We sell servo drives and gearheads to machine builders, and want a matching 750 W AC servo motor under our own label, made under contract.
It has an absolute encoder and no brake, and must replace any motor with the standard 80 mm face.

1. Volume: 100,000 a year.
2. Ratings: 750 W on our three-phase 200 V drive; 2.39 N m continuous at 3000 rpm, 8.36 N m peak, 6000 rpm at most. The drive gives 3.8 A continuous and 13.3 A peak a phase, and can weaken the field.
3. Rotor inertia: at least 1.45 × 10⁻⁴ kg m², for heavy loads.
4. Face: 80 mm square, pilot 70 h7 and 3 mm high, four M5 bolts on a 90 mm circle. Shaft end 19 h6, 35 mm from the mounting face, with a 6 × 6 × 25 key and an M5 end thread 10 mm deep.
5. Shaft load: 392 N radial at the middle of the shaft end and 147 N axial, either way, for 20,000 h at 3000 rpm.
6. Position: 23 bits a turn over a 5 V serial pair. Turns are counted with the power off, from a 3.6 V cell at the drive.
7. Leads: short ones for power with earth and for the encoder, ending in our four-way and nine-way plugs. A 50 N pull must not reach a connection.
8. Size: at most 110 mm behind the mounting face and 65 mm above the shaft axis, leads aside. Mass at most 2.6 kg.
9. Surroundings: IP65 except at the shaft passage and plugs; gearhead oil stands at the shaft. Full load in air of 40 °C, on a dark aluminium plate of 250 × 250 × 6 mm. Storage down to −20 °C.
10. Room on two sides for a 40 × 18 mm label.

The maker is a general motor manufacturer with casting, moulding, pressing, machining, winding and electronics assembly, and the usual suppliers of sheet metal, extrusions, sintered parts, springs, rubber, magnets, bearings, cable and fasteners.

The designer's answer:

Lengths run rearward from the mounting face and heights from the shaft axis, in mm.

**1. What the shaft and the current demand**

750 W at 3000 rpm is 750/314 = 2.39 N m. The peak needs 8.36/13.3 = 0.63 N m per ampere. The bearing centres lie at 9 and 62.5, and the side load acts 17.5 ahead of the face. The front bearing therefore carries 392 × 80/53.5 = 586 N and the rear one 194 N.

**2. A stator wound tooth by tooth**

Ten poles and twelve slots suit short coils round single teeth. A one-piece stator ring would need a winding needle to run down every slot, and its lane would stay empty. I split the ring into twelve segments and wind each in the open.

- A coil has 52 turns of 0.65 wire, 0.72 over the enamel. Four coils in series make 208 turns and about 0.642 N m per ampere.
- With 51 turns that falls to 0.63, and saturation then leaves about 8.33 N m at 13.3 A with hot magnets, a hair under the need. The 52nd turn just fits; it takes the winder's last spare place and adds 2% to the back EMF.
- At 6000 rpm the back EMF is about 0.642 × 628/√3 = 233 V, so top speed relies on the drive weakening the field.
- Each stack is 100 sheets of 0.35 M270-35A, to hold down iron loss at 250 Hz. Necked ribs and grooves join the segments.

**3. A rotor that is heavy on purpose**

Twenty magnets sit on a 44 core in two rows, staggered by 3° to smooth the torque. Over the glass wrap the rotor measures 49.4 in a 50.2 bore, which leaves 0.4 a side.

The core gives about 0.92 × 10⁻⁴ kg m², the magnets 0.43 and the shaft with its small parts 0.20. That is 1.55, only 7% over the need. Lengthening the core would also lengthen the magnets. A 48 × 2.5 steel disc behind the core adds 0.095 instead.

**4. Holding steel in hot aluminium**

One A380 casting forms flange, pilot, body and front bearing seat. A bolted-on flange would add a sealed joint and a centring error. The corners are relieved for the M5 washers, and the flats left between them take the labels.

The housing is shrunk on the stator, 0.04 tight. At about 113 °C, aluminium outgrows steel by 76 × 10 × 10⁻⁶ × 93 = 0.07, so the shrink fit alone would let go. A bonding compound carries the torque then, at 8360/(2π × 38² × 35) = 0.03 MPa. It must also bridge the 0.03 that opens, which heat cycles have to prove. Shrinking any tighter would load the wall under the power outlet, which is only 1.3 thick. I estimate 60 MPa there at 20 °C and 105 MPa at −20 °C, against a yield of 160. Yield would come at a fit of 0.076, which the tolerances must stay under.

**5. Which bearing is fixed**

The encoder reads across a 0.4 gap, so the bearing beside it is the fixed one. Fixing the front bearing would put about 69 mm of steel and aluminium, growing at different rates, between bearing and disc: 69 × 10 × 10⁻⁶ × 93 = 0.06 of that gap.

- **Rear, 6202:** a steel plate clamps it against the bracket's shoulder.
- **Front, 6004:** it floats under a 75 N wave washer, and an O-ring in its seat resists creep.
- **Life, front:** (9400/586)³ × 10⁶/(60 × 3000) = 23,000 h.
- **Life, rear:** with 147 + 75 N of thrust the load counts as 0.56 × 194 + 1.67 × 222 = 479 N, and (7800/479)³ × 10⁶/(60 × 3000) = 24,000 h.
- **Shaft, C45:** 9.4 N m of bending at the 19.6 relief beside the collar gives 13 MPa; trebled for the notch, 39 against a fatigue strength of about 250.

**6. An encoder behind a hot bracket**

An LED shines through a glass disc onto a photodiode chip on the board. A ring magnet and latches count turns on the cell. The disc hub is stainless 303, so that it does not short the magnet. The base is PPS-GF40 for heat, and the board's chips must be 125 °C grades. The disc is centred by its tracks to 0.003 on the turning shaft; at a track radius of 14.5 that is about 43 arc seconds.

**7. Getting 13 A through the wall**

Wires soldered to the stator beforehand would have to be fished out as it slides into its housing. I solder three brass blades to the connection board instead, and leave each bare at the bottom of a slit in the potting. After assembly, a keyed plug with three bronze forks goes down onto them through a 21 × 7 window. The fork arms open by 0.07 each and grip with about 2 N a side; what heat leaves of that must be measured before release. The earth wire has its own screw on the housing.

**8. Keeping water and oil out**

- FKM O-rings close the bracket and the rear cover.
- Sponge gaskets under both lead outlets go from 2 to 1.25. Moulded feet stop on the seat beneath, so screw torque does not set the squeeze.
- Grommets are moulded onto the leads, with a collar behind the wall to take a pull.
- The oil seal's lip faces the gearhead and runs on a hardened sleeve. The sleeve stands 0.7 proud of the pilot, so a hub stops there and clears the housing.

**9. Making it at 100,000 a year**

- **Housing and bracket:** die-cast, then turned and milled on seats, faces and holes only. Cast walls have draft.
- **Laminations:** progressive dies, with half-sheared studs that interlock the stacks in the press.
- **Disc, plate, blades and forks:** stamped.
- **Shaft, sleeve and hub:** turned; the bearing seats and the seal's track are ground.
- **Cover, outlets, insulators and phase plug:** PBT-GF30 V0 mouldings. Only the rear cover needs a slide. The encoder base is moulded in PPS.
- **Slot liners, gaskets and labels:** die-cut; boards etched and routed.
- **Bought:** bearings, seals, magnets, wire, key, screws, code disc, electronic parts, sleeving and plugs.

**10. Order of assembly**

1. Insulate and wind each segment, close the ring, solder on the connection board and pot.
2. Lay wave washer and O-ring in the housing, heat it and slide in the stator. A cast rib in a groove of the potting sets its angle.
3. Bond core, magnets and disc on the shaft, wrap and balance. Press on the front bearing and sleeve.
4. Clamp the rear bearing in its bracket. Press it on the shaft by its inner ring, then press on the encoder hub.
5. Guide the rotor into the stator and tighten four M4 screws.
6. Lay in the power lead, push in the phase plug, screw down the earth tag and close the outlet.
7. Fit encoder base, LED, disc and board, plug in the encoder lead, then close cover and cap.
8. Press in the oil seal; fit key and labels.

For service, four M3 screws free the rear cover, and a loop in the wires lets it be laid aside. The power lead unplugs under its own housing. The potted stator is not repairable.

**11. Check against the brief**

1. Volume: met; every made piece has a process for 100,000 a year.
2. Continuous torque: not shown yet; I calculate 3.8 × 0.642 = 2.44 N m, 2% over the need, which a hot motor must confirm. Peak: to be tested; with hot magnets and after saturation I expect 8.33 × 52/51 = 8.49 N m. That is only 1.6% over the need and rests on my estimate of saturation, and the slot has no place for another turn. Winding trials must bear out the full slot, and there is no release before a hot motor gives 8.36 N m. 6000 rpm: to be tested with the drive.
3. Inertia: met, 1.64 × 10⁻⁴ kg m² against 1.45.
4. Face: met; 80 square, pilot 69.99 × 3, four holes on 90, shaft 18.99 × 35, key 6 × 6 × 25, M5 thread 10 deep.
5. Shaft load: fatigue life met for each bearing, 23,000 h at the front and 24,000 h at the rear against 20,000. Grease life missed at unbroken full load in 40 °C air: I estimate 12,000 to 19,000 h. In 25 °C air it should outlast the raceways. Both bearings must get a longer-lived grease, such as a PFPE one, at a higher price; its life at their running temperature has to be worked out with the bearing maker.
6. Position: 23 bits met by the chip; disc centring limits accuracy to about 43 arc seconds. Serial link to the drive and turn counting: to be tested; line driver and latches are not drawn yet.
7. Plugs: four and nine ways, as asked; the buyer has yet to confirm that these types mate with his. 50 N pull: to be tested.
8. Size: met, 95.4 of 110 behind the face and 56.6 of 65 above the axis. Mass: estimated at 2.3 kg of 2.6, to be weighed.
9. IP65, oil tightness and cold storage: to be tested. Heat: to be tested; I expect 127 °C in the winding against a limit of 130, so a smaller or bright plate means less torque.
10. Labels: met, 44 × 20 for 40 × 18.

Two more points stay open. A pull above the washer's 75 N shifts the rotor by the rear bearing's play, about 0.1, which opens the encoder gap and never closes it; at the brief's 147 N the chip must still read across 0.5, or that play must shrink. Both outer rings also sit directly in aluminium, without steel liners; hot, the front seat opens by about 0.04, and an endurance run must show no creep, or liners go in.

A third is open, and the model that follows doesn't yet contain it:

- **Bearings:** the new grease holds up release until 20,000 h is shown for it.

design.py (build123d, millimetres) builds the pieces and their assembly, and ends with product, the parts list, where each made piece names the folder of its shop programs. Its other words: bodies: what moves as one, the first standing still; joins: how the copies of a body hold; joints: a tree, each at 0 in the pose drawn; flexible: thin and springy; cables: drawn only; order: each copy with the way it comes from, and how far; show: about six seconds of the product at work; stands: false if it is held, hung or bolted down; mounted: what a wall, door or bench holds; tube: a soft hose that may be pinched shut; in_place: wound, tied or threaded where it sits; yearly: how many are made in a year; spec: the ratings, loads, sizes and flows of such a product; drives: what moves each axis; tools: tool points with their payload. Part 1 of 2:

FILE: design.py
"""AC servo motor: 750 W, 200 V, 80 mm frame, high inertia, lead wires, oil seal, 23-bit absolute encoder."""
import functools
import math

from build123d import *


# The pieces are drawn as seen from the rear: z runs along the shaft from the mounting face to the cover, y is up.

# Standard face of the 80 mm servo frame: pilot 70 h7, four holes on a 90 circle, shaft 19 h6 x 35, key DIN 6885 A 6 x 6 x 25
FRAME = 80
HALF = FRAME / 2
PILOT_D, PILOT_H = 69.99, 3
BOLT_CIRCLE, BOLT_HOLE = 90, 6
SHAFT_D, SHAFT_OUT = 18.99, 35
KEY_W, KEY_L, KEY_DEPTH, KEY_Z = 6, 25, 3.5, -19.5
END_THREAD, END_THREAD_DEPTH, END_SINK = 5, 10, 8

# Screw holes: tap drill and pitch by thread; the stock left on cast faces, and their least inside radius
TAP = {2.5: (2.05, 0.45), 3: (2.5, 0.5), 4: (3.3, 0.7), 5: (4.2, 0.8)}
TAPPING_PILOT, TAPPING_CLEAR = 1.8, 2.4
STOCK, CAST_R = 0.4, 0.6
LEAD_IN = 0.5
ON_FLOOR = (Align.CENTER, Align.CENTER, Align.MIN)

# Housing
FLANGE_T, FLANGE_R = 8, 6
EAR, EAR_R, RELIEF_R = 26.5, 3.5, 6  # half width of a flat, its edge, and the relief for the bolts, which clears an ISO 7089 M5 washer
BODY_DRAFT = 0.5
SEAM_Z = 63
FLOOR_Z, FRONT_BOSS_D, RIB_T, RIB_Z = 1.8, 48, 2.4, 4.4
EAR_SCREW = (22, 35.3)  # bracket screws; mirrored, the cover's
DOWEL_AT, DOWEL_D, DOWEL_L, DOWEL_DEEP, DOWEL_CLEAR = (16.4, -37), 2, 6, 4, 2.1
TIP_ROOM = 1
PAD_Y = 39.3  # milled seat of the power lead housing
WINDOW_W, WINDOW_L, WINDOW_Z, WINDOW_KEY = 21, 7, 55.5, 3.3  # takes the phase plug
EARTH_AT, EARTH_TURN = (-13.7, 56.2), 54  # x, z, and the way its tag points
GUIDE_Y, GUIDE_W, GUIDE_END, GUIDE_PLAY = 35, 3, 13.5, 0.12  # the rib that clocks the stator

# Bearings and seal
SEAL_D, SEAL_OD = 22, 28
SEAL_W, SEAL_Z, SEAL_STOP_D = 4, -2.8, 25.6
SLEEVE_Z, SLEEVE_CONE = -PILOT_H - 0.7, 0.6  # a hub that is drawn home stops on the sleeve, clear of the pilot
FRONT_BORE, FRONT_OD, FRONT_W, FRONT_Z = 20, 42, 12, 3  # 6004
REAR_BORE, REAR_OD, REAR_W, REAR_Z = 15, 35, 11, 57  # 6202: 24,000 h at 3000 rpm under both rated shaft loads and the preload
SEAL_STOP_Z, WASHER_Z = SEAL_Z + SEAL_W, 1.8
FRONT_CORD, FRONT_CORD_Z = 1.5, FRONT_Z + FRONT_W / 2  # an O-ring keeps the floating ring from creeping in its seat
PLATE_OD, PLATE_ID, PLATE_T, PLATE_NIP = 49, 31, 2.5, 0.15  # the rear bearing stands out of its boss by the nip, so that the plate bears on it
PLATE_SCREW_R, PLATE_SCREW_Z, PLATE_CLEAR, PLATE_COUNTERBORE, PLATE_LUG_D = 21, 66.5, 2.9, 5, 6
SEAT_OVER = 0.01  # bearing journals are k5

# Stator
SLOTS, SHEET, SHEETS, STACK_Z = 12, 0.35, 100, 16
STACK = SHEET * SHEETS
STACK_END = STACK_Z + STACK
STATOR_OD, STATOR_BORE, SHOULDER_D = 76, 50.2, 75
STATOR_SEAT = STATOR_OD - 0.04  # shrunk on and bonded; the wall bears 60 MPa at 20 C and 105 at -20 C, and the bond holds when it is hot
YOKE_Y, TOOTH_W, SHOE_Y, SHOE_W, SLOT_R = 33.6, 6.6, 26.1, 10.8, 0.5
SECTOR = 180 / SLOTS
JOINT_AT, JOINT_R, JOINT_OUT = 36.4, 0.7, 0.4  # rib and groove between two yokes: necked, so that they part only along the shaft
PEG_Y, PEG_HOLE = 35.6, 1.6
LOCK_D, LOCK_H, LOCK_GRIP, STATOR_LOCKS = 1.2, 0.2, 0.02, [(0, 27.8), (0, 32.2)]  # half-sheared studs that interlock the sheets
LINER_T, LINER_OVER, LINER_SHOE, LINER_GAP = 0.2, 1.8, 6.7, 0.05
SADDLE_H, SADDLE_R, CHEEK_H, CHEEK_T, FOOT_H = 2.4, 0.8, 6.6, 0.9, 1.2
INNER_CHEEK_W, OUTER_CHEEK_W, FOOT_W, FOOT_Y = 12.6, 17.2, 3.6, 36.7
PRONG_L, RING_PILOT_W, RING_PILOT_H, WIRE_SLOT = 1.5, 4, 2, 1
PIN_AT, PIN_D, PIN_DEEP, PIN_OUT, TOWER_W, TOWER_H = (2.6, 35), 0.8, 3, 0.5, 2, 5
# Fifty-two turns of 0.65 wire, 0.72 over the enamel, lie in six layers of 9, 9, 9, 9, 9 and 7; there is room for no more, and they cross at the front end
WIRE_D, COIL_BUILD, COIL_R, WRAP_D, WRAP_H = 0.65, 3.9, 0.6, 2.25, 1.4
RING_Z = STACK_END + CHEEK_H
RING_OD, RING_ID, RING_T, PIN_HOLE = 74.6, 52.4, 1, 1.1
TERMINAL_PITCH, TERMINAL_T, TERMINAL_H, TERMINAL_L, TERMINAL_PIN, TERMINAL_HOLE = 6.5, 0.8, 2.3, 4.2, 1, 1.4
TERMINAL_Y = YOKE_Y + CHEEK_T
POTTING_FROM, POTTING_TO, POTTING_D = 4.8, 59.8, 75.6  # 0.7 of resin lies over the tips of pins and terminals, good for 10 kV

FORK_Z, FORK_T, FORK_W, FORK_GAP, FORK_SLOT, FORK_HEAD, FORK_EYE = 55.2, 0.6, 2.7, 0.6, 1, 3.6, 1.3
FORK_TIP, FORK_ROOT, FORK_SEAT, FORK_TOP = 34.6, 42.4, 44.8, 48.6
FORK_ROOM, PHASE_PLUG_W, PHASE_PLUG_Z, PHASE_PLUG_PLAY = (3.2, 1.2), 19, (53.5, 57.6), 0.35

# Rotor
POLES, STAGGER = 10, 3
CORE_D, CORE_SEAT, CORE_FLAT, CORE_PLAY = 44, 22, 10.1, 0.04
CORE_SHEET = 0.5  # its flux is steady, so it is thicker than the stator's
CORE_SHEETS = round(STACK / CORE_SHEET)
BALANCE_CIRCLE, BALANCE_HOLE, ROTOR_LOCK_D, ROTOR_LOCK_H = 32, 3, 2, 0.25
MAGNET_T, MAGNET_EDGE, MAGNET_SPAN, MAGNET_RIB, WRAP_T = 2.5, 2, 32.5, 1, 0.2
COLLAR_D, NECK_D, DISC_D, DISC_T, DISC_PLAY = 24.5, 20, 48, 2.5, 0.1
CORE_END = STACK_END + DISC_T + LEAD_IN
STUB_D, STUB_OVER, SHAFT_END = 10, 0.02, 74.4  # the encoder's hub is pressed on
RELIEF_W, RELIEF_DEEP = 1.1, 0.2  # grinding and turning reliefs

# Rear bracket
BRACKET_END, EAR_FLOOR, EAR_STEP, BODY_CLEAR = 68.5, 66, 18, 4.5
SPIGOT_Z, SPIGOT_ID, SPIGOT_PLAY = 60, 69, 0.03
BODY_CORD, BODY_CORD_Z = 1, 61.45
REAR_BOSS_D, REAR_BOSS_Z, WEB_Z, BRACKET_HOLE = 41, REAR_Z + PLATE_NIP, 65.2, 30
COVER_SPIGOT, COVER_BORE, COVER_SPIGOT_END, COVER_CORD, COVER_CORD_Z = 58, 58.2, 73, 1.5, 70.8
CORD_SET = 0.79  # what is left of an O-ring's cord when it is squeezed

# Encoder
BASE_Z, BASE_D, BASE_SEAT, BASE_WALL, BASE_HOLE = 70, 49.9, 50.1, 1.5, 20.3
CRUSH_D, CRUSH = 1.2, 0.04  # ribs that centre the base in its pilot without play
BOARD_PEG_R, BOARD_PEG_D, BOARD_PEG_HOLE = 21.4, 1.5, 1.55
BASE_SCREW_R, POST_R, POST_D, BASE_PEG, PEG_DEEP = 20.3, 20.6, 4.6, (-20.3, 0), 3
HUB_D, HUB_SEAT_Z, HUB_SCREW_Z, HUB_END, HUB_CLEAR, HUB_COUNTERBORE = 19.5, 78.3, 76.3, 80.3, 3.4, 6.5
CODE_OD, CODE_ID, CODE_T, CODE_SHIFT = 35, 14, 0.7, 0.1  # the disc can shift so far on its seat, to be centred by its tracks
COUNT_OD, COUNT_ID, COUNT_T = 12, 8, 3
OPTICAL_GAP = 0.4
TRACK_R, LED_D, LED_H, LED_LEAD_X, LED_PITCH, LED_HOLE, LED_OUT = 14.5, 4.7, 5.5, 20.5, 2.54, 1, 0.7
BOARD_Z, BOARD_D, BOARD_T = 82, 46.6, 1.2
SOCKET_Y, SOCKET_W, SOCKET_L, SOCKET_H, SOCKET_PITCH = 17.5, 12, 4, 4.2, 1.25  # JST GH, seven ways

# Rear cover
COVER_WALL, SKIRT_END, ROOF_Y, LUG_END, NOTCH_Z, NOTCH_FROM = 1.8, 86.5, 31, 73, 71.7, 17
CUP_D, COVER_END, WELL_D = 62.4, 95.4, 6
COVER_R, COVER_RIB, SKIRT_DRAFT, CUP_DRAFT = COVER_WALL / 2, 1.2, 0.8, 1  # inside corners, and the ribs between the skirt's pockets
GASKET_T, GASKET_SET, GASKET_WEB = 2, 1.25, 3  # closed-cell sponge, free and squeezed: silicone on the hot housing, nitrile under the cap
GASKET_LAND = 1.2  # that seals round each screw
GRIP, ARCH_GRIP = 0.15, 0.4  # by which the grommets are squeezed, a side

# Encoder lead cap
CAP_W, CAP_FROM, CAP_TO, CAP_Z, CAP_SCREW_X = 33, 73.2, 87.6, 80.5, 12
SHORT_SCREW_Z = 75.5  # beside the lead, where a driver reaches it
CAP_BRIM_Y, CAP_TOP, CAP_SEAT_Y, CAP_WALL = 40, 51.5, 48.5, 1.5
CAP_FOOT_D, FOOT_PLAY = 4.2, 0.2
CAP_POST_R = CAP_FOOT_D / 2 + FOOT_PLAY + GASKET_LAND
CAP_Y = CAP_BRIM_Y - COVER_WALL
DECK_Y = CAP_Y - GASKET_SET
HOOD_X = (-15, -11.5, -2, 7)  # foot and top of the leaning end, top and foot of the outlet's slope
OUTLET_AT, OUTLET_ANGLE, OUTLET_D, SIGNAL_D = (2.5, 47), 45, 8, 6
DUCT_W, DUCT_L, DUCT_Z, SIGNAL_COLLAR, SIGNAL_TAIL = 13, 6, 82.6, 2.5, 2

# Power lead housing
BOX_W, BOX_FROM, BOX_STEP, BOX_TO, BOX_WALL = 40, 39, 59.5, 68.3, 1.5
BOX_Y, SEAT_W, BOX_ROOM_END = PAD_Y + GASKET_SET, BOX_W + 1, 61.3
BOX_R, COLLAR_R = BOX_WALL / 2, 0.6  # inside corners, and the edge of the grommet's collar that lies in one
BOX_TOP, BOX_TOP_W, BOX_SHOULDER, BOX_SEAT_Y = 56.6, 32.6, 50.5, 49.8
BOX_SCREW_X, BOX_SCREW_Z, NICHE_L, BOX_FOOT_D = 15.8, (46.6, 65.7), 8, 4.8
ARCH_Z, ARCH_W, ARCH_R, LEAD_Y, SLEEVE_D = 36, 18.2, 7.7, 46.6, 10.5
CORE_WIRE, CORE_PITCH = 1.9, 2.3  # 0.75 mm2 wires, side by side in the sleeve
SOCKET_FLOOR, COLLAR_FROM, COLLAR_TO, GROMMET_END = 41, BOX_FROM + BOX_WALL + 0.3, 42.8, 44.5
LABEL_L, LABEL_H, LABEL_T, LABEL_Z = 44, 20, 0.15, 32

PLUG_PITCH, PLUG_L = 4.2, 24  # four and nine ways


# Sketch helpers

def lathe_profile(*points):
    """A closed outline of (radius, z) points, to revolve about the shaft; a third number rounds that corner."""
    with BuildSketch(Plane.XZ) as outline:
        with BuildLine():
            Polyline(*[point[:2] for point in points], close=True)
        make_face()
        for r, z, radius in [point for point in points if len(point) == 3]:
            fillet(outline.vertices().sort_by_distance((r, z, 0))[0], radius)
    return outline.sketch


def level(y):
    """A plane at height y that looks up; its sketch's y is the piece's -z."""
    return Plane((0, y, 0), x_dir=(1, 0, 0), z_dir=(0, 1, 0))


def plan(y, x0, x1, z0, z1, radius):
    """A rounded rectangle seen from above, at height y."""
    with BuildSketch(level(y)) as outline:
        with Locations(((x0 + x1) / 2, -(z0 + z1) / 2)):
            RectangleRounded(x1 - x0, z1 - z0, radius)
    return outline.sketch


def screw_bays(screws, radius):
    """Seen from above: a bay round each screw (x, z), open to the side."""
    with BuildSketch() as bays:
        with Locations(*[(x + math.copysign(radius, x), -z) for x, z in screws]):
            SlotCenterToCenter(2 * radius, 2 * radius)
    return bays.sketch


def body_outline(z, inset=0.0):
    """The cross-shaped section of the body: four flats, with the corners relieved for the bolts."""
    with BuildSketch(Plane.XY.offset(z)) as outline:
        Rectangle(FRAME - 2 * inset, 2 * (EAR - inset))
        Rectangle(2 * (EAR - inset), FRAME - 2 * inset)
        fillet([v for v in outline.vertices() if abs(abs(v.X) - abs(v.Y)) < 1], RELIEF_R + inset)
        fillet([v for v in outline.vertices() if max(abs(v.X), abs(v.Y)) > HALF - inset - 0.1], EAR_R - inset)
    return outline.sketch


def drafted(outline, depth, degrees):
    """An outline extruded rearward, its sides leaning in by the draft."""
    with BuildPart() as solid:
        extrude(outline, amount=depth, dir=(0, 0, 1))
        draft(solid.faces().filter_by(Plane.XY, reverse=True), Plane.XY.offset(outline.face().center().Z), degrees)
    return solid.part


def sharp_corners(outline):
    """The vertices at which a closed outline kinks."""
    edges = outline.order_edges()
    return [outline.vertices().sort_by_distance(edge @ 0)[0] for before, edge in zip([edges[-1], *edges], edges) if (before % 1).get_angle(edge % 0) > 1]


def kinked(part, edge):
    """Whether two faces meet at an angle along this edge."""
    first, second = [face.normal_at(edge @ 0.5) for face in part.faces() if edge in face.edges()]
    return first.get_angle(second) > 1


def polar(radius, degrees):
    return radius * math.cos(math.radians(degrees)), radius * math.sin(math.radians(degrees))


def pinwheel(x, y):
    return [(x, y), (-y, x), (-x, -y), (y, -x)]


@functools.cache
def tapped_hole(d, tapped, drilled):
    """A thread that runs down from z = 0, with its tap drill's point below it."""
    r = TAP[d][0] / 2
    with BuildPart() as hole:
        revolve(lathe_profile((0, 0), (d / 2, 0), (d / 2, -tapped), (r, -tapped), (r, -drilled), (0, -drilled - r * math.tan(math.radians(20)))), Axis.Z)
    return hole.part


BOLTS = [polar(BOLT_CIRCLE / 2, 45 + 90 * k) for k in range(4)]
BRACKET_SCREWS = pinwheel(*EAR_SCREW)
COVER_SCREWS = pinwheel(-EAR_SCREW[0], EAR_SCREW[1])
BASE_SCREWS = [polar(BASE_SCREW_R, 90 + 120 * k) for k in range(3)]
POST_ANGLES = [30, 150, 270]
POSTS = [polar(POST_R, a) for a in POST_ANGLES]
BOARD_PEG_ANGLE = 60
BOARD_PEGS = [polar(BOARD_PEG_R, BOARD_PEG_ANGLE + a) for a in (0, 180)]
PLATE_SCREWS = [polar(PLATE_SCREW_R, 30 + 120 * k) for k in range(3)]
CAP_SCREWS = [(-CAP_SCREW_X, CAP_Z), (CAP_SCREW_X, SHORT_SCREW_Z)]
BOX_SCREWS = [(side * BOX_SCREW_X, z) for z in BOX_SCREW_Z for side in (-1, 1)]
TERMINALS = [k * TERMINAL_PITCH for k in (-1, 0, 1)]
PINS = [(side * PIN_AT[0], PIN_AT[1]) for side in (1, -1)]
CORES = [(k - 1.5) * CORE_PITCH for k in range(4)]
TOOTH_ANGLES = [k * 360 / SLOTS for k in range(SLOTS)]
BALANCE_HOLES = [polar(BALANCE_CIRCLE / 2, 45 + 90 * k) for k in range(4)]
ROTOR_LOCKS = [polar(BALANCE_CIRCLE / 2, 90 * k) for k in range(4)]
WINDOW_KEY_X = WINDOW_W / 2 + 0.5
BODY_HOLE, BOX_HOLE, BASE_SCREW_HOLE, END_HOLE, HUB_HOLE = (4, 10.5, 12.5), (2.5, 4.8, 5.8), (2.5, 5.4, 6.4), (END_THREAD, END_THREAD_DEPTH, 13), (3, 7, 9)  # thread, tapped, drilled
OUTLET = Plane((*OUTLET_AT, CAP_Z), x_dir=(0, 0, 1), z_dir=(*polar(1, OUTLET_ANGLE), 0))


# Housing and bracket

def cord_groove(radius, mate, z, cord, side=-1):
    """Corners of an O-ring's groove in a spigot, or with side 1 in a bore, from front to rear: a fifth of squeeze, three quarters full."""
    half, floor = {1: 0.65, 1.5: 1}[cord], mate / 2 + side * CORD_SET * cord
    return [(radius, z - half), (floor, z - half), (floor, z + half), (radius, z + half)]


def guide_rib(play=0.0):
    """The tapered rib on the housing's floor, or with play its groove in the potting."""
    with BuildSketch(Plane.XY.offset(FLOOR_Z - 0.5)) as foot, Locations((0, play - GUIDE_Y)):
        RectangleRounded(GUIDE_W + 2 * play, 4, 1.2, align=(Align.CENTER, Align.MAX))
    return drafted(foot.sketch, GUIDE_END - FLOOR_Z + 0.5 + 5 * play, 2)


@functools.cache
def housing_casting():
    """The housing as it leaves the die, which parts behind the flange."""
    boss_end, rear = FRONT_Z + FRONT_W + STOCK, SEAM_Z + STOCK
    with BuildPart() as casting:
        with BuildSketch(Plane.XY.offset(FLANGE_T)):
            RectangleRounded(FRAME, FRAME, FLANGE_R)
        extrude(amount=-FLANGE_T - STOCK)
        draft(casting.faces().filter_by(Plane.XY, reverse=True), Plane.XY.offset(FLANGE_T), -1.7)
        chamfer(casting.faces().sort_by(Axis.Z)[0].edges(), STOCK + 0.4)
        add(drafted(body_outline(FLANGE_T), rear - FLANGE_T, BODY_DRAFT))
        revolve(lathe_profile((0, 0), (PILOT_D / 2 + 2, 0), (PILOT_D / 2 + 2, -STOCK), (PILOT_D / 2 + STOCK + 0.2, -STOCK, CAST_R), (PILOT_D / 2 + STOCK, -PILOT_H), (0, -PILOT_H)), Axis.Z)
        # Room for the stator, round the boss of the front bearing
        wall = SHOULDER_D / 2 - STOCK
        revolve(lathe_profile((0, rear), (STATOR_SEAT / 2 - 0.25, rear), (wall, STACK_Z), (wall - 0.25, FLOOR_Z, 2), (FRONT_BOSS_D / 2 + 0.6, FLOOR_Z, 1.5), (FRONT_BOSS_D / 2, boss_end),
                              (FRONT_OD / 2 - 0.3, boss_end), (FRONT_OD / 2 - 0.9, WASHER_Z + STOCK, CAST_R), (SEAL_STOP_D / 2 - 0.3, WASHER_Z + STOCK), (SEAL_STOP_D / 2 - STOCK, SEAL_STOP_Z - STOCK),
                              (SEAL_OD / 2 - 0.7, SEAL_STOP_Z - STOCK, CAST_R), (SEAL_OD / 2 - 0.3, -PILOT_H), (0, -PILOT_H)), Axis.Z, mode=Mode.SUBTRACT)
        with BuildSketch(Plane.XY.offset(FLOOR_Z - 0.5)):
            with PolarLocations(30.5, 8):
                Rectangle(15, RIB_T + 0.8)
        extrude(amount=RIB_Z - FLOOR_Z + 0.5, taper=3)
        fillet(casting.edges(Select.NEW), CAST_R)
        add(guide_rib())
        # Cored bolt holes
        with Locations(*[(x, y, -STOCK) for x, y in BOLTS]):
            Cone(BOLT_HOLE / 2 - 0.2, BOLT_HOLE / 2 - 0.7, FLANGE_T + STOCK, align=ON_FLOOR, mode=Mode.SUBTRACT)
    return casting.part


def make_housing():
    pilot, bore, seat, boss_end = PILOT_D / 2, STATOR_SEAT / 2, FRONT_OD / 2, FRONT_Z + FRONT_W
    with BuildPart() as housing:
        add(housing_casting())
        # Mounting face and the pilot's bright rim
        revolve(lathe_profile((pilot, 0), (FRAME, 0), (FRAME, -PILOT_H - 1), (pilot - LEAD_IN - 1, -PILOT_H - 1), (pilot, LEAD_IN - PILOT_H)), Axis.Z, mode=Mode.SUBTRACT)
        # Rear face, stator seat, bearing seat, and the oil seal's seat, which opens to the front
        revolve(lathe_profile((0, SEAM_Z + 1), (FRAME, SEAM_Z + 1), (FRAME, SEAM_Z), (bore + LEAD_IN / 2, SEAM_Z), (bore, SEAM_Z - LEAD_IN), (bore, STACK_Z + RELIEF_W), (bore + RELIEF_DEEP, STACK_Z + RELIEF_W),
                              (bore + RELIEF_DEEP, STACK_Z), (SHOULDER_D / 2 - 1, STACK_Z), (SHOULDER_D / 2 - 1, boss_end), (seat + LEAD_IN, boss_end), (seat, boss_end - LEAD_IN), (seat, WASHER_Z),
                              (SEAL_STOP_D / 2, WASHER_Z), (SEAL_STOP_D / 2, SEAL_STOP_Z), (SEAL_OD / 2, SEAL_STOP_Z), (SEAL_OD / 2, LEAD_IN - PILOT_H), (SEAL_OD / 2 + LEAD_IN / 2, -PILOT_H), (0, -PILOT_H)), Axis.Z, mode=Mode.SUBTRACT)
        revolve(lathe_profile(*cord_groove(seat - 1, FRONT_OD, FRONT_CORD_Z, FRONT_CORD, 1)), Axis.Z, mode=Mode.SUBTRACT)
        with Locations(Plane.XY.rotated((180, 0, 0))), Locations(*BOLTS):
            CounterSinkHole(BOLT_HOLE / 2, BOLT_HOLE / 2 + LEAD_IN, FLANGE_T, 90)
        with Locations(*[(x, y, SEAM_Z) for x, y in BRACKET_SCREWS]):
            add(tapped_hole(*BODY_HOLE), mode=Mode.SUBTRACT)
        with Locations((*DOWEL_AT, SEAM_Z)):
            Hole(DOWEL_D / 2, DOWEL_DEEP)
        # Room for the tips of the cover's screws
        with Locations(*[(x, y, SEAM_Z) for x, y in COVER_SCREWS]):
            Hole(TAP[4][0] / 2, TIP_ROOM)
        # Seat of the power lead housing, window for the phase plug with its key notch, and tapped holes
        extrude(plan(PAD_Y, -SEAT_W / 2, SEAT_W / 2, ARCH_Z - 0.5, SEAM_Z + 10, 4), amount=2, mode=Mode.SUBTRACT)
        extrude(plan(PAD_Y, -WINDOW_W / 2, WINDOW_W / 2, WINDOW_Z - WINDOW_L / 2, WINDOW_Z + WINDOW_L / 2, 2), amount=-4, mode=Mode.SUBTRACT)
        with Locations(level(PAD_Y)):
            with Locations((WINDOW_KEY_X, -WINDOW_Z)):
                Hole(WINDOW_KEY / 2, 5)
            with Locations(*[(x, -z) for x, z in BOX_SCREWS[:2]]):
                Hole(2.5 / 2, 7)
            with Locations((EARTH_AT[0], -EARTH_AT[1])):
                Hole(3 / 2, 7)
    return housing.part


@functools.cache
def bracket_casting():
    """The rear bracket as it leaves the die, which parts at the face toward the housing."""
    face, rear, spigot, boss = SEAM_Z - STOCK, BRACKET_END + STOCK, STATOR_SEAT / 2 + STOCK, REAR_BOSS_D / 2
    cover, pilot, shoulder = COVER_SPIGOT / 2 + STOCK, BASE_SEAT / 2 - STOCK, REAR_Z + REAR_W - STOCK
    with BuildPart() as casting:
        add(drafted(body_outline(face), rear - face, 2))
        # Ears sunk for the heads of the four screws
        with BuildSketch(Plane.XY.offset(EAR_FLOOR)):
            with PolarLocations(0, 4), Locations((EAR_STEP + 10, EAR_SCREW[1] + 6)):
                RectangleRounded(20, 20, 4)
        extrude(amount=4, taper=-4, mode=Mode.SUBTRACT)
        revolve(lathe_profile((0, face), (spigot + 0.2, face), (spigot, SPIGOT_Z - STOCK), (0, SPIGOT_Z - STOCK)), Axis.Z)
        revolve(lathe_profile((0, rear - 1), (cover + 1, rear - 1), (cover + 1, rear), (cover + 0.2, rear, CAST_R), (cover, COVER_SPIGOT_END + STOCK), (pilot, COVER_SPIGOT_END + STOCK), (pilot - 0.3, BASE_Z + STOCK, CAST_R), (0, BASE_Z + STOCK)), Axis.Z)
        revolve(lathe_profile((0, SPIGOT_Z - 1), (SPIGOT_ID / 2 + 0.1, SPIGOT_Z - 1), (SPIGOT_ID / 2 - 0.45, WEB_Z, 1.2), (0, WEB_Z)), Axis.Z, mode=Mode.SUBTRACT)
        # Bearing boss, ribs, and bosses for the screws of the encoder and of the bearing plate
        revolve(lathe_profile((0, WEB_Z + 1), (boss + 2, WEB_Z + 1), (boss + 2, WEB_Z), (boss + 0.55, WEB_Z, 1.2), (boss, REAR_BOSS_Z - STOCK), (0, REAR_BOSS_Z - STOCK)), Axis.Z)
        with BuildSketch(Plane.XY.offset(WEB_Z)):
            with PolarLocations(27, 6, 30):
                Rectangle(17, RIB_T)
        extrude(amount=SEAM_Z - WEB_Z, taper=5)
        fillet(casting.edges(Select.NEW), CAST_R)
        with BuildSketch(Plane.XY.offset(WEB_Z)):
            with Locations(*BASE_SCREWS, BASE_PEG):
                Circle(3.2)
        extrude(amount=SEAM_Z - WEB_Z - 1, taper=5)
        with BuildSketch(Plane.XY.offset(REAR_BOSS_Z - STOCK)):
            with Locations(*PLATE_SCREWS):
                Circle(PLATE_LUG_D / 2)
        extrude(amount=WEB_Z - REAR_BOSS_Z + 1, taper=-2.5)
        revolve(lathe_profile((0, REAR_BOSS_Z - 1), (REAR_OD / 2 - 0.25, REAR_BOSS_Z - 1), (REAR_OD / 2 - 0.9, shoulder, CAST_R), (BRACKET_HOLE / 2 - 0.7, shoulder), (BRACKET_HOLE / 2 - 0.4, BASE_Z + 1), (0, BASE_Z + 1)), Axis.Z, mode=Mode.SUBTRACT)
    return casting.part


def make_rear_bracket():
    spigot, cover, seat, shoulder = (STATOR_SEAT - SPIGOT_PLAY) / 2, COVER_SPIGOT / 2, REAR_OD / 2, REAR_Z + REAR_W
    with BuildPart() as bracket:
        add(bracket_casting())
        # Spigot into the housing, with its O-ring groove
        revolve(lathe_profile((FRAME, SEAM_Z), (FRAME, SPIGOT_Z - 1), (SPIGOT_ID / 2 - 2, SPIGOT_Z - 1), (SPIGOT_ID / 2 - 2, SPIGOT_Z), (spigot - 0.3, SPIGOT_Z), (spigot, SPIGOT_Z + 0.3),
                              *cord_groove(spigot, STATOR_SEAT, BODY_CORD_Z, BODY_CORD), (spigot, SEAM_Z)), Axis.Z, mode=Mode.SUBTRACT)
        # Bearing seat and the encoder's pilot
        revolve(lathe_profile((0, REAR_BOSS_Z - 1), (REAR_BOSS_D, REAR_BOSS_Z - 1), (REAR_BOSS_D, REAR_BOSS_Z), (seat + LEAD_IN, REAR_BOSS_Z), (seat, REAR_BOSS_Z + LEAD_IN),
                              (seat, shoulder), (BRACKET_HOLE / 2, shoulder), (BRACKET_HOLE / 2, BASE_Z), (BASE_SEAT / 2, BASE_Z),
                              (BASE_SEAT / 2, COVER_SPIGOT_END - LEAD_IN), (BASE_SEAT / 2 + LEAD_IN, COVER_SPIGOT_END), (0, COVER_SPIGOT_END)), Axis.Z, mode=Mode.SUBTRACT)
        # Spigot for the cover, with its O-ring groove
        revolve(lathe_profile((FRAME, BRACKET_END), (cover, BRACKET_END), *cord_groove(cover, COVER_BORE, COVER_CORD_Z, COVER_CORD), (cover, COVER_SPIGOT_END - LEAD_IN), (cover - LEAD_IN, COVER_SPIGOT_END),
                              (0, COVER_SPIGOT_END), (0, COVER_SPIGOT_END + 1), (FRAME, COVER_SPIGOT_END + 1)), Axis.Z, mode=Mode.SUBTRACT)
        with Locations(*[(x, y, BRACKET_END) for x, y in BRACKET_SCREWS]):
            Hole(BODY_CLEAR / 2, 6)
        with Locations(*[(x, y, BRACKET_END) for x, y in COVER_SCREWS]):
            Hole(3 / 2, 6)
        with Locations((*DOWEL_AT, BRACKET_END)):
            Hole(DOWEL_CLEAR / 2, BRACKET_END - SEAM_Z + 0.1)
        with Locations(*[(x, y, BASE_Z) for x, y in BASE_SCREWS]):
            add(tapped_hole(*BASE_SCREW_HOLE), mode=Mode.SUBTRACT)
        with Locations((*BASE_PEG, BASE_Z)):
            Hole(DOWEL_CLEAR / 2, PEG_DEEP)
        with Locations(*[(x, y, BASE_Z) for x, y in PLATE_SCREWS]):
            Hole(PLATE_CLEAR / 2, BASE_Z - REAR_Z)
            Hole(PLATE_COUNTERBORE / 2, BASE_Z - PLATE_SCREW_Z)
        # Seat of the power lead housing
        extrude(plan(PAD_Y, -SEAT_W / 2, SEAT_W / 2, SEAM_Z - 10, BRACKET_END + 10, 4), amount=2, mode=Mode.SUBTRACT)
        with Locations(level(PAD_Y)), Locations(*[(x, -z) for x, z in BOX_SCREWS[2:]]):
            add(tapped_hole(*BOX_HOLE), mode=Mode.SUBTRACT)
    return bracket.part


def make_bearing_plate():
    """Three screws from the rear draw it against the rear bearing's outer ring, and that against its shoulder."""
    with BuildPart() as plate:
        with BuildSketch():
            Circle(PLATE_OD / 2)
            Circle(PLATE_ID / 2, mode=Mode.SUBTRACT)
        extrude(amount=PLATE_T)
        with Locations(*PLATE_SCREWS):
            Hole(2.5 / 2)
    return plate.part


# Stator

def interlocked(outline, thick, locks, d, h):
    """A sheet with half-sheared studs; each is pressed into the pit under the next sheet's."""
    with BuildPart() as sheet:
        extrude(outline, amount=thick)
        with Locations(*locks):
            Cylinder(d / 2, h, align=ON_FLOOR, mode=Mode.SUBTRACT)
            with Locations((0, 0, thick)):
                Cylinder((d + LOCK_GRIP) / 2, h, align=ON_FLOOR)
    return sheet.part


def stator_outline():
    with BuildSketch() as segment:
        Polygon((0, 0), polar(STATOR_OD, 90 - SECTOR), polar(STATOR_OD, 90 + SECTOR), align=None)
        Circle(STATOR_OD / 2, mode=Mode.INTERSECT)
        Rectangle(STATOR_OD, 2 * YOKE_Y, mode=Mode.SUBTRACT)
        Rectangle(TOOTH_W, YOKE_Y, align=(Align.CENTER, Align.MIN))
        Rectangle(SHOE_W, SHOE_Y, align=(Align.CENTER, Align.MIN))
        Circle(STATOR_BORE / 2, mode=Mode.SUBTRACT)
        fillet([v for v in segment.vertices() if abs(v.X) < SHOE_W / 2 + 0.1], SLOT_R)
        with Locations(Rot(0, 0, SECTOR) * Pos(-JOINT_OUT, JOINT_AT)):
            Circle(JOINT_R - 0.02)
        with Locations(Rot(0, 0, -SECTOR) * Pos(-JOINT_OUT, JOINT_AT)):
            Circle(JOINT_R, mode=Mode.SUBTRACT)
        with Locations((0, PEG_Y)):
            Circle(PEG_HOLE / 2, mode=Mode.SUBTRACT)
    return segment.sketch


def make_stator_lamination():
    return interlocked(stator_outline(), SHEET, STATOR_LOCKS, LOCK_D, LOCK_H)


def make_tooth_insulator():
    """Lies on the end of a stack, z = 0; the coil runs over its saddle, between two cheeks. At the rear it carries the winding pins, and seats and centres the board."""
    inner, outer, tower_out = SHOE_Y - CHEEK_T / 2, YOKE_Y + CHEEK_T / 2, PIN_AT[0] + TOWER_W / 2
    with BuildPart() as insulator:
        with BuildSketch(), Locations((0, (SHOE_Y + YOKE_Y) / 2)):
            Rectangle(TOOTH_W, YOKE_Y - SHOE_Y + 1)
        extrude(amount=SADDLE_H)
        fillet(insulator.edges().filter_by(Axis.Y).group_by(Axis.Z)[-1], SADDLE_R)
        with BuildSketch():
            with Locations((0, inner)):
                Rectangle(INNER_CHEEK_W, CHEEK_T)
            with Locations((0, outer)):
                Rectangle(OUTER_CHEEK_W, CHEEK_T)
        extrude(amount=CHEEK_H, taper=0.5)
        # Pilot for the board's bore, with its lead-in
        with BuildSketch(), Locations((0, inner)):
            Rectangle(RING_PILOT_W, CHEEK_T)
        extrude(amount=CHEEK_H + RING_PILOT_H, taper=0.5)
        chamfer(insulator.faces().sort_by(Axis.Z)[-1].edges().sort_by(Axis.Y)[-1], 0.3)
        # Slots that lead the wire in and out, and room for its wraps on the pins
        with BuildSketch(Plane.XZ.offset(-outer)):
            Polygon((tower_out, SADDLE_H), (tower_out + WIRE_SLOT, SADDLE_H), (tower_out + WIRE_SLOT + 0.1, CHEEK_H), (PIN_AT[0] - WRAP_D / 2 - 0.2, CHEEK_H), (PIN_AT[0] - WRAP_D / 2 - 0.1, TOWER_H),
                    (tower_out - 0.1, TOWER_H), align=None)
            mirror(about=Plane.YZ)
        extrude(amount=CHEEK_T, both=True, mode=Mode.SUBTRACT)
        # Towers with the pins' sockets
        with BuildSketch(), Locations(*[(x, YOKE_Y) for x, _ in PINS]):
            Rectangle(TOWER_W, PIN_AT[1] + TOWER_W / 2 - YOKE_Y, align=(Align.CENTER, Align.MIN))
        extrude(amount=TOWER_H, taper=0.5)
        with Locations(*[(x, y, TOWER_H) for x, y in PINS]):
            Hole(PIN_D / 2, PIN_DEEP)
        # A peg in the yoke and two prongs astride the shoe keep it from turning
        with BuildSketch(), Locations((0, (YOKE_Y + 0.5 + FOOT_Y) / 2)):
            RectangleRounded(FOOT_W, FOOT_Y - YOKE_Y - 0.5, 0.5)
        extrude(amount=FOOT_H, taper=1)
        with BuildSketch(), Locations((0, PEG_Y)):
            Circle(PEG_HOLE / 2 - 0.05)
        extrude(amount=-2, taper=3)
        with BuildSketch():
            with Locations((0, inner)):
                Rectangle(INNER_CHEEK_W, CHEEK_T)
                Rectangle(SHOE_W + 0.06, CHEEK_T, mode=Mode.SUBTRACT)
        extrude(amount=-PRONG_L, taper=2)
        # Hollow under the saddle, which also takes the last sheet's studs
        with BuildSketch(), Locations((0, (SHOE_Y + YOKE_Y) / 2)):
            RectangleRounded(TOOTH_W - 2.2, YOKE_Y - SHOE_Y - 0.8, 0.6)
        extrude(amount=SADDLE_H - 1.1, taper=2, mode=Mode.SUBTRACT)
    return insulator.part


def make_winding_pin():
    """Pointed, to find its socket and its hole in the board."""
    # The knurl on its foot, whose crests cut into the socket, is not drawn
    with BuildPart() as pin:
        Cylinder(PIN_D / 2, PIN_DEEP + CHEEK_H - TOWER_H + RING_T + PIN_OUT, align=ON_FLOOR)
        chamfer(pin.edges().filter_by(GeomType.CIRCLE), 0.25)
    return pin.part


def slot_side(y, inset):
    """The x of the line that lies so far inside the segment's edge."""
    return y * math.tan(math.radians(SECTOR)) - inset / math.cos(math.radians(SECTOR))


def liner_corners():
    """The outer face of a liner: along the shoe, up the tooth, along the yoke, and back over the coil."""
    end = SHOE_Y + 2 * LINER_T
    return [(LINER_SHOE, SHOE_Y), (TOOTH_W / 2, SHOE_Y), (TOOTH_W / 2, YOKE_Y), (slot_side(YOKE_Y, LINER_GAP), YOKE_Y), (slot_side(end, LINER_GAP), end)]


def make_slot_liner():
    """A film creased three times. It springs into the slot; the winder holds its flap open, and that closes over the wound coil, so that two films lie between neighbours."""
    with BuildPart() as liner:
        with BuildSketch(Plane.XY.offset(-STACK / 2 - LINER_OVER)):
            with BuildLine():
                FilletPolyline(*liner_corners(), radius=SLOT_R)
                offset(amount=LINER_T, side=Side.RIGHT)
            make_face()
        extrude(amount=STACK + 2 * LINER_OVER)
    return liner.part


@functools.cache
def wound(corner):
    """The turns of a coil, with their inner corners cut back so far; z = 0 is the middle of the stack."""
    x0, y0, y1, end, inset = TOOTH_W / 2 + LINER_T, SHOE_Y + LINER_T, YOKE_Y - LINER_T, STACK / 2 + SADDLE_H, LINER_GAP + LINER_T
    x1 = x0 + COIL_BUILD
    knee = y0 + (x1 - slot_side(y0, inset)) / math.tan(math.radians(SECTOR))
    with BuildPart() as turns:
        with BuildSketch() as section:
            Polygon((x0, y0), (slot_side(y0, inset), y0), (x1, knee), (x1, y1), (x0, y1), align=None)
            if corner:
                chamfer(section.vertices().group_by(Axis.X)[0], corner)
        sweep(path=plan(y0, -x0, x0, -end, end, COIL_R).wire())
    return turns.part


def make_coil():
    # Fifty-two turns, drawn as one solid, and both ends led straight to their pins
    wrap_z = STACK / 2 + TOWER_H + 0.1
    with BuildPart() as coil:
        add(wound(0.2))
        # Start and finish of the wire, each wrapped twice round its pin
        with BuildSketch(level(YOKE_Y - 1)), Locations(*[(x, -wrap_z - WRAP_H / 2) for x, _ in PINS]):
            Circle(WIRE_D / 2)
        extrude(amount=PIN_AT[1] - YOKE_Y + 1)
        with Locations(*[(x, y, wrap_z) for x, y in PINS]):
            Cylinder(WRAP_D / 2, WRAP_H, align=ON_FLOOR)
            Cylinder(PIN_D / 2 + 0.02, WRAP_H, align=ON_FLOOR, mode=Mode.SUBTRACT)
    return coil.part


def make_connection_board():
    with BuildPart() as board:
        with BuildSketch():
            Circle(RING_OD / 2)
            Circle(RING_ID / 2, mode=Mode.SUBTRACT)
            with PolarLocations(0, SLOTS), Locations(*PINS):
                Circle(PIN_HOLE / 2, mode=Mode.SUBTRACT)
            with Locations(*[(x, TERMINAL_Y + TERMINAL_PIN / 2) for x in TERMINALS]):
                Circle(TERMINAL_HOLE / 2, mode=Mode.SUBTRACT)
        extrude(amount=RING_T)
    return board.part


def make_phase_terminal():
    """A blade that stands on edge on the first tooth's cheek, for a fork of the phase plug; its pin points to +x from the shoulder at x = 0."""
    with BuildPart() as terminal:
        with BuildSketch() as flat:
            Rectangle(TERMINAL_L, TERMINAL_H, align=(Align.MAX, Align.MIN))
            Rectangle(RING_T + PIN_OUT, TERMINAL_PIN, align=(Align.MIN, Align.MIN))
            fillet([v for v in flat.vertices() if abs(v.X) > 0.1 or v.Y > TERMINAL_PIN + 0.1], 0.4)
        extrude(amount=TERMINAL_T)
    return terminal.part


@functools.cache
def tooth_room():
    """What one wound segment keeps free of resin; z = 0 is the middle of the stack."""
    liner, from_y = make_slot_liner(), (Align.CENTER, Align.MIN, Align.CENTER)
    with BuildPart() as room:
        add(wound(0))
        add([liner, Rot(0, 180, 0) * liner])
        with Locations((0, SHOE_Y, 0)):
            Box(TOOTH_W + 2 * SLOT_R, YOKE_Y - SHOE_Y, STACK + 2 * SADDLE_H, align=from_y)
        with Locations((0, SHOE_Y - 2, 0)):
            Box(INNER_CHEEK_W, 2 + LINER_T, STACK + 2 * CHEEK_H, align=from_y)
            Box(RING_PILOT_W, 2, STACK + 2 * (CHEEK_H + RING_PILOT_H), align=from_y)
        with Locations((0, YOKE_Y - LINER_T, 0)):
            Box(OUTER_CHEEK_W, CHEEK_T + LINER_T, STACK + 2 * CHEEK_H, align=from_y)
            Box(FOOT_W, FOOT_Y - YOKE_Y + LINER_T, STACK + 2 * FOOT_H, align=from_y)
        with Locations((0, YOKE_Y, 0)):
            Box(2 * slot_side(YOKE_Y, 0.2), 2, STACK, align=from_y)
        with Locations(*[(x, YOKE_Y, 0) for x, _ in PINS]):
            Box(TOWER_W, PIN_AT[1] + TOWER_W / 2 - YOKE_Y, STACK + 2 * TOWER_H, align=from_y)
        with Locations(*[(x, y, STACK / 2 + TOWER_H) for x, y in PINS]):
            Cylinder(WRAP_D / 2, CHEEK_H - TOWER_H, align=ON_FLOOR)
            Cylinder(PIN_D / 2, CHEEK_H - TOWER_H + RING_T + PIN_OUT, align=ON_FLOOR)
    return room.part


def make_potting():
    """Resin, poured under vacuum, fills the slots and covers coil ends, pins and both faces of the board. Only a short length of each terminal stays bare, at the bottom of a slit."""
    bore, front, rear, slot = STATOR_BORE / 2 + 0.4, SHOULDER_D / 2 - 0.6, POTTING_D / 2, YOKE_Y + 1.1
    on_cheek = (Align.CENTER, Align.MIN, Align.MIN)
    with BuildPart() as potting:
        revolve(lathe_profile((bore, POTTING_FROM), (front - 0.3, POTTING_FROM), (front, STACK_Z), (slot, STACK_Z), (slot, STACK_END), (rear, STACK_END), (rear, POTTING_TO), (bore, POTTING_TO)), Axis.Z)
        with Locations((0, 0, STACK_Z + STACK / 2)), PolarLocations(0, SLOTS):
            add(tooth_room(), mode=Mode.SUBTRACT)
        revolve(lathe_profile((RING_ID / 2, RING_Z), (RING_OD / 2, RING_Z), (RING_OD / 2, RING_Z + RING_T), (RING_ID / 2, RING_Z + RING_T)), Axis.Z, mode=Mode.SUBTRACT)
        with Locations(*[(x, TERMINAL_Y, 0) for x in TERMINALS]):
            with Locations((0, 0, RING_Z - TERMINAL_L)):
                Box(TERMINAL_T, TERMINAL_H, TERMINAL_L, align=on_cheek, mode=Mode.SUBTRACT)
                Box(TERMINAL_T, TERMINAL_PIN, TERMINAL_L + RING_T + PIN_OUT, align=on_cheek, mode=Mode.SUBTRACT)
            with Locations((0, 0, FORK_Z - FORK_ROOM[1] / 2)):
                Box(FORK_ROOM[0], 4, FORK_ROOM[1], align=on_cheek, mode=Mode.SUBTRACT)
        # Room for the earth screw's tip, and the groove for the housing's guide rib, with a funnel
        with Locations(level(PAD_Y)), Locations((EARTH_AT[0], -EARTH_AT[1])):
            Hole(2, 4.3)
        add(guide_rib(GUIDE_PLAY), mode=Mode.SUBTRACT)
        with Locations((0, -GUIDE_Y - 1.5, POTTING_FROM)):
            Cone(GUIDE_W, GUIDE_W / 3, 2, align=ON_FLOOR, mode=Mode.SUBTRACT)
    return potting.part


def make_phase_contact():
    """A fork, at its height above the shaft; its wire is hooked through the eye and soldered before it goes into the plug."""
    half, slot, throat = FORK_W / 2, FORK_SLOT / 2, FORK_TIP + 0.6
    with BuildPart() as contact:
        with BuildSketch() as flat:
            Polygon((0, FORK_TOP), (0, FORK_ROOT), (slot, FORK_ROOT), (slot, throat + 1), (FORK_GAP / 2, throat), (slot + 0.25, FORK_TIP), (half, FORK_TIP), (half, FORK_SEAT), (FORK_HEAD / 2, FORK_SEAT),
                    (FORK_HEAD / 2, FORK_TOP), align=None)
            mirror(about=Plane.YZ)
            fillet([v for v in flat.vertices() if round(v.Y, 2) in (FORK_TOP, FORK_ROOT, round(throat, 2))], 0.45)
            with Locations((0, LEAD_Y)):
                Circle(FORK_EYE / 2, mode=Mode.SUBTRACT)
        extrude(amount=FORK_T)
    return contact.part


@functools.cache
def phase_plug_rooms():
    """What the core forms: room for the arms of the forks."""
    with BuildPart() as rooms:
        with BuildSketch(level(TERMINAL_Y)), Locations(*[(x, -FORK_Z) for x in TERMINALS]):
            Rectangle(FORK_ROOM[0] + 0.1, FORK_ROOM[1] + 0.1)
        extrude(amount=FORK_ROOT + 0.4 - TERMINAL_Y, taper=0.7)
    return rooms.part


def make_phase_plug():
    """Its keyed foot lines the housing's window and stands on the potting; a rib of the power lead housing keeps it down."""
    half, deep = WINDOW_W / 2 - PHASE_PLUG_PLAY, WINDOW_L / 2 - PHASE_PLUG_PLAY
    with BuildPart() as plug:
        with BuildSketch(level(PAD_Y - 0.1)), Locations((0, -WINDOW_Z)):
            RectangleRounded(2 * half, 2 * deep, 2)
            with Locations((WINDOW_KEY_X - 1, 0)):
                SlotCenterToCenter(2, WINDOW_KEY - 3 * PHASE_PLUG_PLAY)
        extrude(amount=-4, taper=3)
        Cylinder(POTTING_D / 2, 2 * SEAM_Z, mode=Mode.SUBTRACT)
        extrude(plan(PAD_Y - 0.1, -PHASE_PLUG_W / 2, PHASE_PLUG_W / 2, *PHASE_PLUG_Z, 0.8), amount=FORK_TOP - PAD_Y + 0.1, taper=0.7)
        add(phase_plug_rooms(), mode=Mode.SUBTRACT)
        # Each fork is pressed into a slit, up to its shoulders; its head lies in a pocket, with a notch for the wire
        with BuildSketch(level(FORK_SEAT)), Locations(*[(x, -FORK_Z) for x in TERMINALS]):
            Rectangle(FORK_W - 0.04, FORK_T)
        extrude(amount=FORK_ROOT - FORK_SEAT, mode=Mode.SUBTRACT)
        with BuildSketch(level(FORK_SEAT)), Locations(*[(x, -FORK_Z - 0.35) for x in TERMINALS]):
            Rectangle(FORK_HEAD + 0.3, 1.9)
        extrude(amount=FORK_TOP - FORK_SEAT, taper=-0.7, mode=Mode.SUBTRACT)
        with BuildSketch(level(LEAD_Y - CORE_WIRE / 2 - 0.1)), Locations(*[(x, -PHASE_PLUG_Z[0]) for x in TERMINALS]):
            Rectangle(CORE_WIRE + 0.5, 3)
        extrude(amount=FORK_TOP - FORK_SEAT, taper=-2, mode=Mode.SUBTRACT)
    return plug.part


# Rotor

def shaft_steps():
    """The shaft from front to rear: (diameter, from, to, chamfer at the open end)."""
    collar, rear = FRONT_Z + FRONT_W, REAR_Z + REAR_W - 0.3
    return [(SHAFT_D, -SHAFT_OUT, SLEEVE_Z + 0.2, 0.8), (FRONT_BORE + SEAT_OVER, SLEEVE_Z + 0.2, collar, 0.4), (COLLAR_D, collar, STACK_Z, 0), (CORE_SEAT - CORE_PLAY, STACK_Z, CORE_END, LEAD_IN),
            (NECK_D, CORE_END, REAR_Z, 0.4), (REAR_BORE + SEAT_OVER, REAR_Z, rear, LEAD_IN), (STUB_D + STUB_OVER, rear, SHAFT_END, LEAD_IN)]


def shaft_outline():
    """Radius and z round the shaft, with a relief at the foot of each ground seat."""
    points = []
    for d, start, end, edge in shaft_steps():
        r, under = d / 2, d / 2 - RELIEF_DEEP
        if d == COLLAR_D:
            points += [(r, start), (r, end)]
        elif start < STACK_Z:
            points += [(r - edge, start), (r, start + edge), (r, end - RELIEF_W), (under, end - RELIEF_W), (under, end)]
        else:
            points += [(under, start), (under, start + RELIEF_W), (r, start + RELIEF_W), (r, end - edge), (r - edge, end)]
    return points


def make_shaft():
    with BuildPart() as shaft:
        revolve(lathe_profile((0, -SHAFT_OUT), *shaft_outline(), (0, SHAFT_END)), Axis.Z)
        with Locations(Location((0, 0, -SHAFT_OUT), (180, 0, 0))):
            add(tapped_hole(*END_HOLE), mode=Mode.SUBTRACT)
            Cone(0, END_SINK / 2, END_SINK / 2, align=(Align.CENTER, Align.CENTER, Align.MAX), mode=Mode.SUBTRACT)
        with Locations((0, 0, SHAFT_END)):
            add(tapped_hole(*HUB_HOLE), mode=Mode.SUBTRACT)
            Cone(0, 2, 2, align=(Align.CENTER, Align.CENTER, Align.MAX), mode=Mode.SUBTRACT)
        with BuildSketch(Plane.YZ.offset(SHAFT_D / 2 - KEY_DEPTH)):
            with Locations((0, KEY_Z)):
                SlotOverall(KEY_L, KEY_W, rotation=90)
        extrude(amount=KEY_W, mode=Mode.SUBTRACT)
        # Flat that keys the rotor core and the inertia disc
        with Locations((CORE_FLAT - CORE_PLAY / 2, 0, STACK_Z)):
            Box(3, COLLAR_D, CORE_END - STACK_Z, align=(Align.MIN, Align.CENTER, Align.MIN), mode=Mode.SUBTRACT)
    return shaft.part


def make_seal_sleeve():
    """The oil seal's running face; it also holds the front bearing against the collar."""
    bore, r, length = FRONT_BORE / 2 - 0.01, SEAL_D / 2, FRONT_Z - SLEEVE_Z
    with BuildPart() as sleeve:
        revolve(lathe_profile((bore, 0), (r - SLEEVE_CONE / 2, 0), (r, SLEEVE_CONE), (r, length), (bore + 0.3, length), (bore, length - 0.3)), Axis.Z)
    return sleeve.part

def keyed_bore(play=0.0):
    """The hole that fits the shaft's core seat and its flat."""
    with BuildSketch() as bore:
        Circle((CORE_SEAT + play) / 2)
        with Locations((CORE_FLAT + play / 2, 0)):
            Rectangle(CORE_SEAT, CORE_SEAT, align=(Align.MIN, Align.CENTER), mode=Mode.SUBTRACT)
    return bore.sketch


def rotor_outline():
    with BuildSketch() as outline:
        Circle(CORE_D / 2)
        with PolarLocations(CORE_D / 2, POLES, 180 / POLES - STAGGER / 2):
            RectangleRounded(1.2, MAGNET_RIB, 0.25)
        with Locations(*BALANCE_HOLES):
            Circle(BALANCE_HOLE / 2, mode=Mode.SUBTRACT)
        add(keyed_bore(), mode=Mode.SUBTRACT)
    return outline.sketch


def make_rotor_lamination():
    """The ribs that place the magnets stand half the stagger off the flat; two like stacks go on back to back, their studs outward."""
    return interlocked(rotor_outline(), CORE_SHEET, ROTOR_LOCKS, ROTOR_LOCK_D, ROTOR_LOCK_H)


def make_rotor_magnet():
    """Crowned: thinner at its edges, for smooth torque."""
    r, half = CORE_D / 2 + 0.02, MAGNET_SPAN / 2
    with BuildPart() as magnet:
        with BuildSketch():
            with BuildLine():
                ThreePointArc(polar(r, -half), (r, 0), polar(r, half))
                Line(polar(r, half), polar(r + MAGNET_EDGE, half))
                ThreePointArc(polar(r + MAGNET_EDGE, half), (CORE_D / 2 + MAGNET_T, 0), polar(r + MAGNET_EDGE, -half))
                Line(polar(r + MAGNET_EDGE, -half), polar(r, -half))
            make_face()
        extrude(amount=STACK / 2 - 0.2)
    return magnet.part


def make_ring(outer, inner, height):
    with BuildPart() as ring:
        with BuildSketch():
            Circle(outer / 2)
            if inner:
                Circle(inner / 2, mode=Mode.SUBTRACT)
        extrude(amount=height)
    return ring.part


def make_magnet_wrap():
    return make_ring(CORE_D + 2 * (MAGNET_T + WRAP_T), CORE_D + 2 * MAGNET_T, STACK)


def make_inertia_disc():
    """Four of its holes take the core's studs, and four the balancing putty."""
    with BuildPart() as disc:
        with BuildSketch():
            Circle(DISC_D / 2)
            add(keyed_bore(DISC_PLAY), mode=Mode.SUBTRACT)
            with Locations(*BALANCE_HOLES, *ROTOR_LOCKS):
                Circle(BALANCE_HOLE / 2, mode=Mode.SUBTRACT)
        extrude(amount=DISC_T)
    return disc.part


def make_balance_putty():
    return make_ring(BALANCE_HOLE - 0.04, 0, DISC_T)


def make_key():
    with BuildPart() as key:
        with BuildSketch():
            SlotOverall(KEY_L, KEY_W)
        extrude(amount=KEY_W)
        chamfer(key.faces().sort_by(Axis.Z)[0].edges() + key.faces().sort_by(Axis.Z)[-1].edges(), 0.3)
    return key.part


# Bearings, springs and seals

def ball_track(bore, outside, width, play):
    """The room that the balls sweep."""
    with BuildPart() as track:
        with Locations((0, 0, width / 2)):
            Torus((bore + outside) / 4, 0.15 * (outside - bore) + play)
    return track.part


def make_inner_ring(bore, outside, width):
    with BuildPart() as ring:
        add(make_ring(bore + 0.32 * (outside - bore), bore, width))
        add(ball_track(bore, outside, width, 0.03), mode=Mode.SUBTRACT)
    return ring.part


def make_outer_ring(bore, outside, width):
    """With the balls and shields."""
    with BuildPart() as ring:
        add(make_ring(outside, bore + 0.32 * (outside - bore) + 0.1, width))
        chamfer(ring.edges().filter_by(GeomType.CIRCLE).group_by(SortBy.RADIUS)[-1], 0.3)
        add(ball_track(bore, outside, width, 0))
    return ring.part


def make_wave_washer():
    """Three waves, at its working height."""
    thick = 0.4
    wave = (FRONT_Z - WASHER_Z - thick) / 2
    rims = [Edge.make_spline([(*polar(r, a), wave + wave * math.cos(math.radians(3 * a))) for a in range(0, 360, 10)], periodic=True) for r in (17.5, FRONT_OD / 2 - 0.3)]
    with BuildPart() as washer:
        extrude(Face.make_surface_from_curves(*rims), amount=thick, dir=(0, 0, 1))
    return washer.part


def make_oil_seal():
    """Its open side and lip, at z = 0, face the oil of the gearhead."""
    r, h, w = SEAL_D / 2, (SEAL_OD - SEAL_D) / 2, SEAL_W
    case = [(0.93, 0), (1, 0.1), (1, 0.9), (0.93, 1), (0.76, 1), (0.72, 0.95), (0.72, 0.28)]
    lip = [(0.3, 0.28), (0.25, 0.42), (0.3, 0.56), (0.3, 0.76), (0.36, 0.8), (0.36, 0.88), (0.3, 0.95), (0.23, 0.95), (0, 0.72), (0.205, 0.28), (0.22, 0)]
    with BuildPart() as seal:
        revolve(lathe_profile(*[(r + a * h, (1 - b) * w) for a, b in case + lip]), Axis.Z)
    return seal.part


def make_o_ring(mate, cord, side=-1):
    """As it lies on the floor of its groove."""
    with BuildPart() as ring:
        Torus(mate / 2 + side * (CORD_SET - 0.5) * cord, cord / 2)
    return ring.part


# Encoder

def make_encoder_hub():
    """Pressed on the shaft's ground stub until its nose clamps the rear bearing's inner ring; it carries the code disc and the count magnet, and so is not magnetic."""
    r, bore, seat, pocket, nose = HUB_D / 2, STUB_D / 2, CODE_ID / 2 - CODE_SHIFT, COUNT_OD / 2 + 0.03, REAR_Z + REAR_W
    with BuildPart() as hub:
        revolve(lathe_profile((bore + 0.3, nose), (r - 0.3, nose), (r, nose + 0.3), (r, HUB_SEAT_Z), (seat, HUB_SEAT_Z), (seat, HUB_END - 0.3), (seat - 0.3, HUB_END), (pocket + 0.3, HUB_END), (pocket, HUB_END - 0.3),
                              (pocket, HUB_END - COUNT_T), (HUB_COUNTERBORE / 2, HUB_END - COUNT_T), (HUB_COUNTERBORE / 2, HUB_SCREW_Z), (HUB_CLEAR / 2, HUB_SCREW_Z), (HUB_CLEAR / 2, SHAFT_END + 0.4),
                              (bore, SHAFT_END + 0.4), (bore, nose + 0.3)), Axis.Z)
    return hub.part


def make_code_disc():
    return make_ring(CODE_OD, CODE_ID, CODE_T)


def make_count_magnet():
    with BuildPart() as magnet:
        add(make_ring(COUNT_OD, COUNT_ID, COUNT_T))
        chamfer(magnet.edges().filter_by(GeomType.CIRCLE), 0.2)
    return magnet.part


def make_encoder_base():
    floor, r = BASE_Z + BASE_WALL, BASE_D / 2
    with BuildPart() as base:
        revolve(lathe_profile((BASE_HOLE / 2, BASE_Z), (r - 0.5, BASE_Z), (r - 0.04, BASE_Z + 0.5), (r, COVER_SPIGOT_END), (r - 0.15, BOARD_Z + 1), (r - BASE_WALL + 0.3, BOARD_Z + 1), (r - BASE_WALL + 0.05, BOARD_Z + 0.6),
                              (r - BASE_WALL - 0.15, floor + 0.5), (r - BASE_WALL - 0.65, floor), (BASE_HOLE / 2 + 0.1, floor)), Axis.Z)
        # Posts for the board, tied to the wall
        with BuildSketch(Plane.XY.offset(floor)):
            with Locations(*POSTS):
                Circle(POST_D / 2)
            with PolarLocations(POST_R + 1.6, 3, POST_ANGLES[0]):
                Rectangle(3.2, 2)
        extrude(amount=BOARD_Z - floor, taper=0.7)
        with BuildSketch(Plane.XY.offset(BOARD_Z)):
            with Locations(*POSTS):
                Circle(TAPPING_PILOT / 2)
        extrude(amount=-7, taper=0.5, mode=Mode.SUBTRACT)
        # Two pegs that place the board, each on a rib, and the ribs that are crushed in the bracket's pilot
        with BuildSketch(Plane.XY.offset(floor)), PolarLocations(BOARD_PEG_R + 0.7, 2, BOARD_PEG_ANGLE):
            RectangleRounded(3.8, 2.2, 0.8)
        extrude(amount=BOARD_Z - floor, taper=0.7)
        with Locations(*[(x, y, BOARD_Z) for x, y in BOARD_PEGS]):
            Cylinder(BOARD_PEG_D / 2, BOARD_T, align=ON_FLOOR)
            with Locations((0, 0, BOARD_T)):
                Cone(BOARD_PEG_D / 2, BOARD_PEG_D / 4, 0.8, align=ON_FLOOR)
        with Locations((0, 0, COVER_SPIGOT_END)), PolarLocations(BASE_SEAT / 2 + CRUSH - CRUSH_D / 2, 6, 15):
            Cylinder(CRUSH_D / 2, 1.8, align=(Align.CENTER, Align.CENTER, Align.MAX))
            with Locations((0, 0, -1.8)):
                Cone(CRUSH_D / 4, CRUSH_D / 2, 0.7, align=(Align.CENTER, Align.CENTER, Align.MAX))
        # Holder of the LED, open toward its leads
        with BuildSketch(Plane.XY.offset(floor)):
            with Locations((TRACK_R, 0)):
                Circle(LED_D / 2 + 1.2)
        extrude(amount=3.5, taper=1)
        with BuildSketch(Plane.XY.offset(floor)):
            with Locations((TRACK_R, 0)):
                Circle(LED_D / 2 + 0.03)
                Rectangle(LED_D, LED_PITCH + 0.8, align=(Align.MIN, Align.CENTER))
        extrude(amount=4, taper=-0.6, mode=Mode.SUBTRACT)
        with Locations(*[(x, y, floor) for x, y in BASE_SCREWS]):
            Hole(2.9 / 2, BASE_WALL)
        with BuildSketch(Plane.XY.offset(BASE_Z)):
            with Locations(BASE_PEG):
                Circle(1)
        extrude(amount=-2, taper=3)
    return base.part
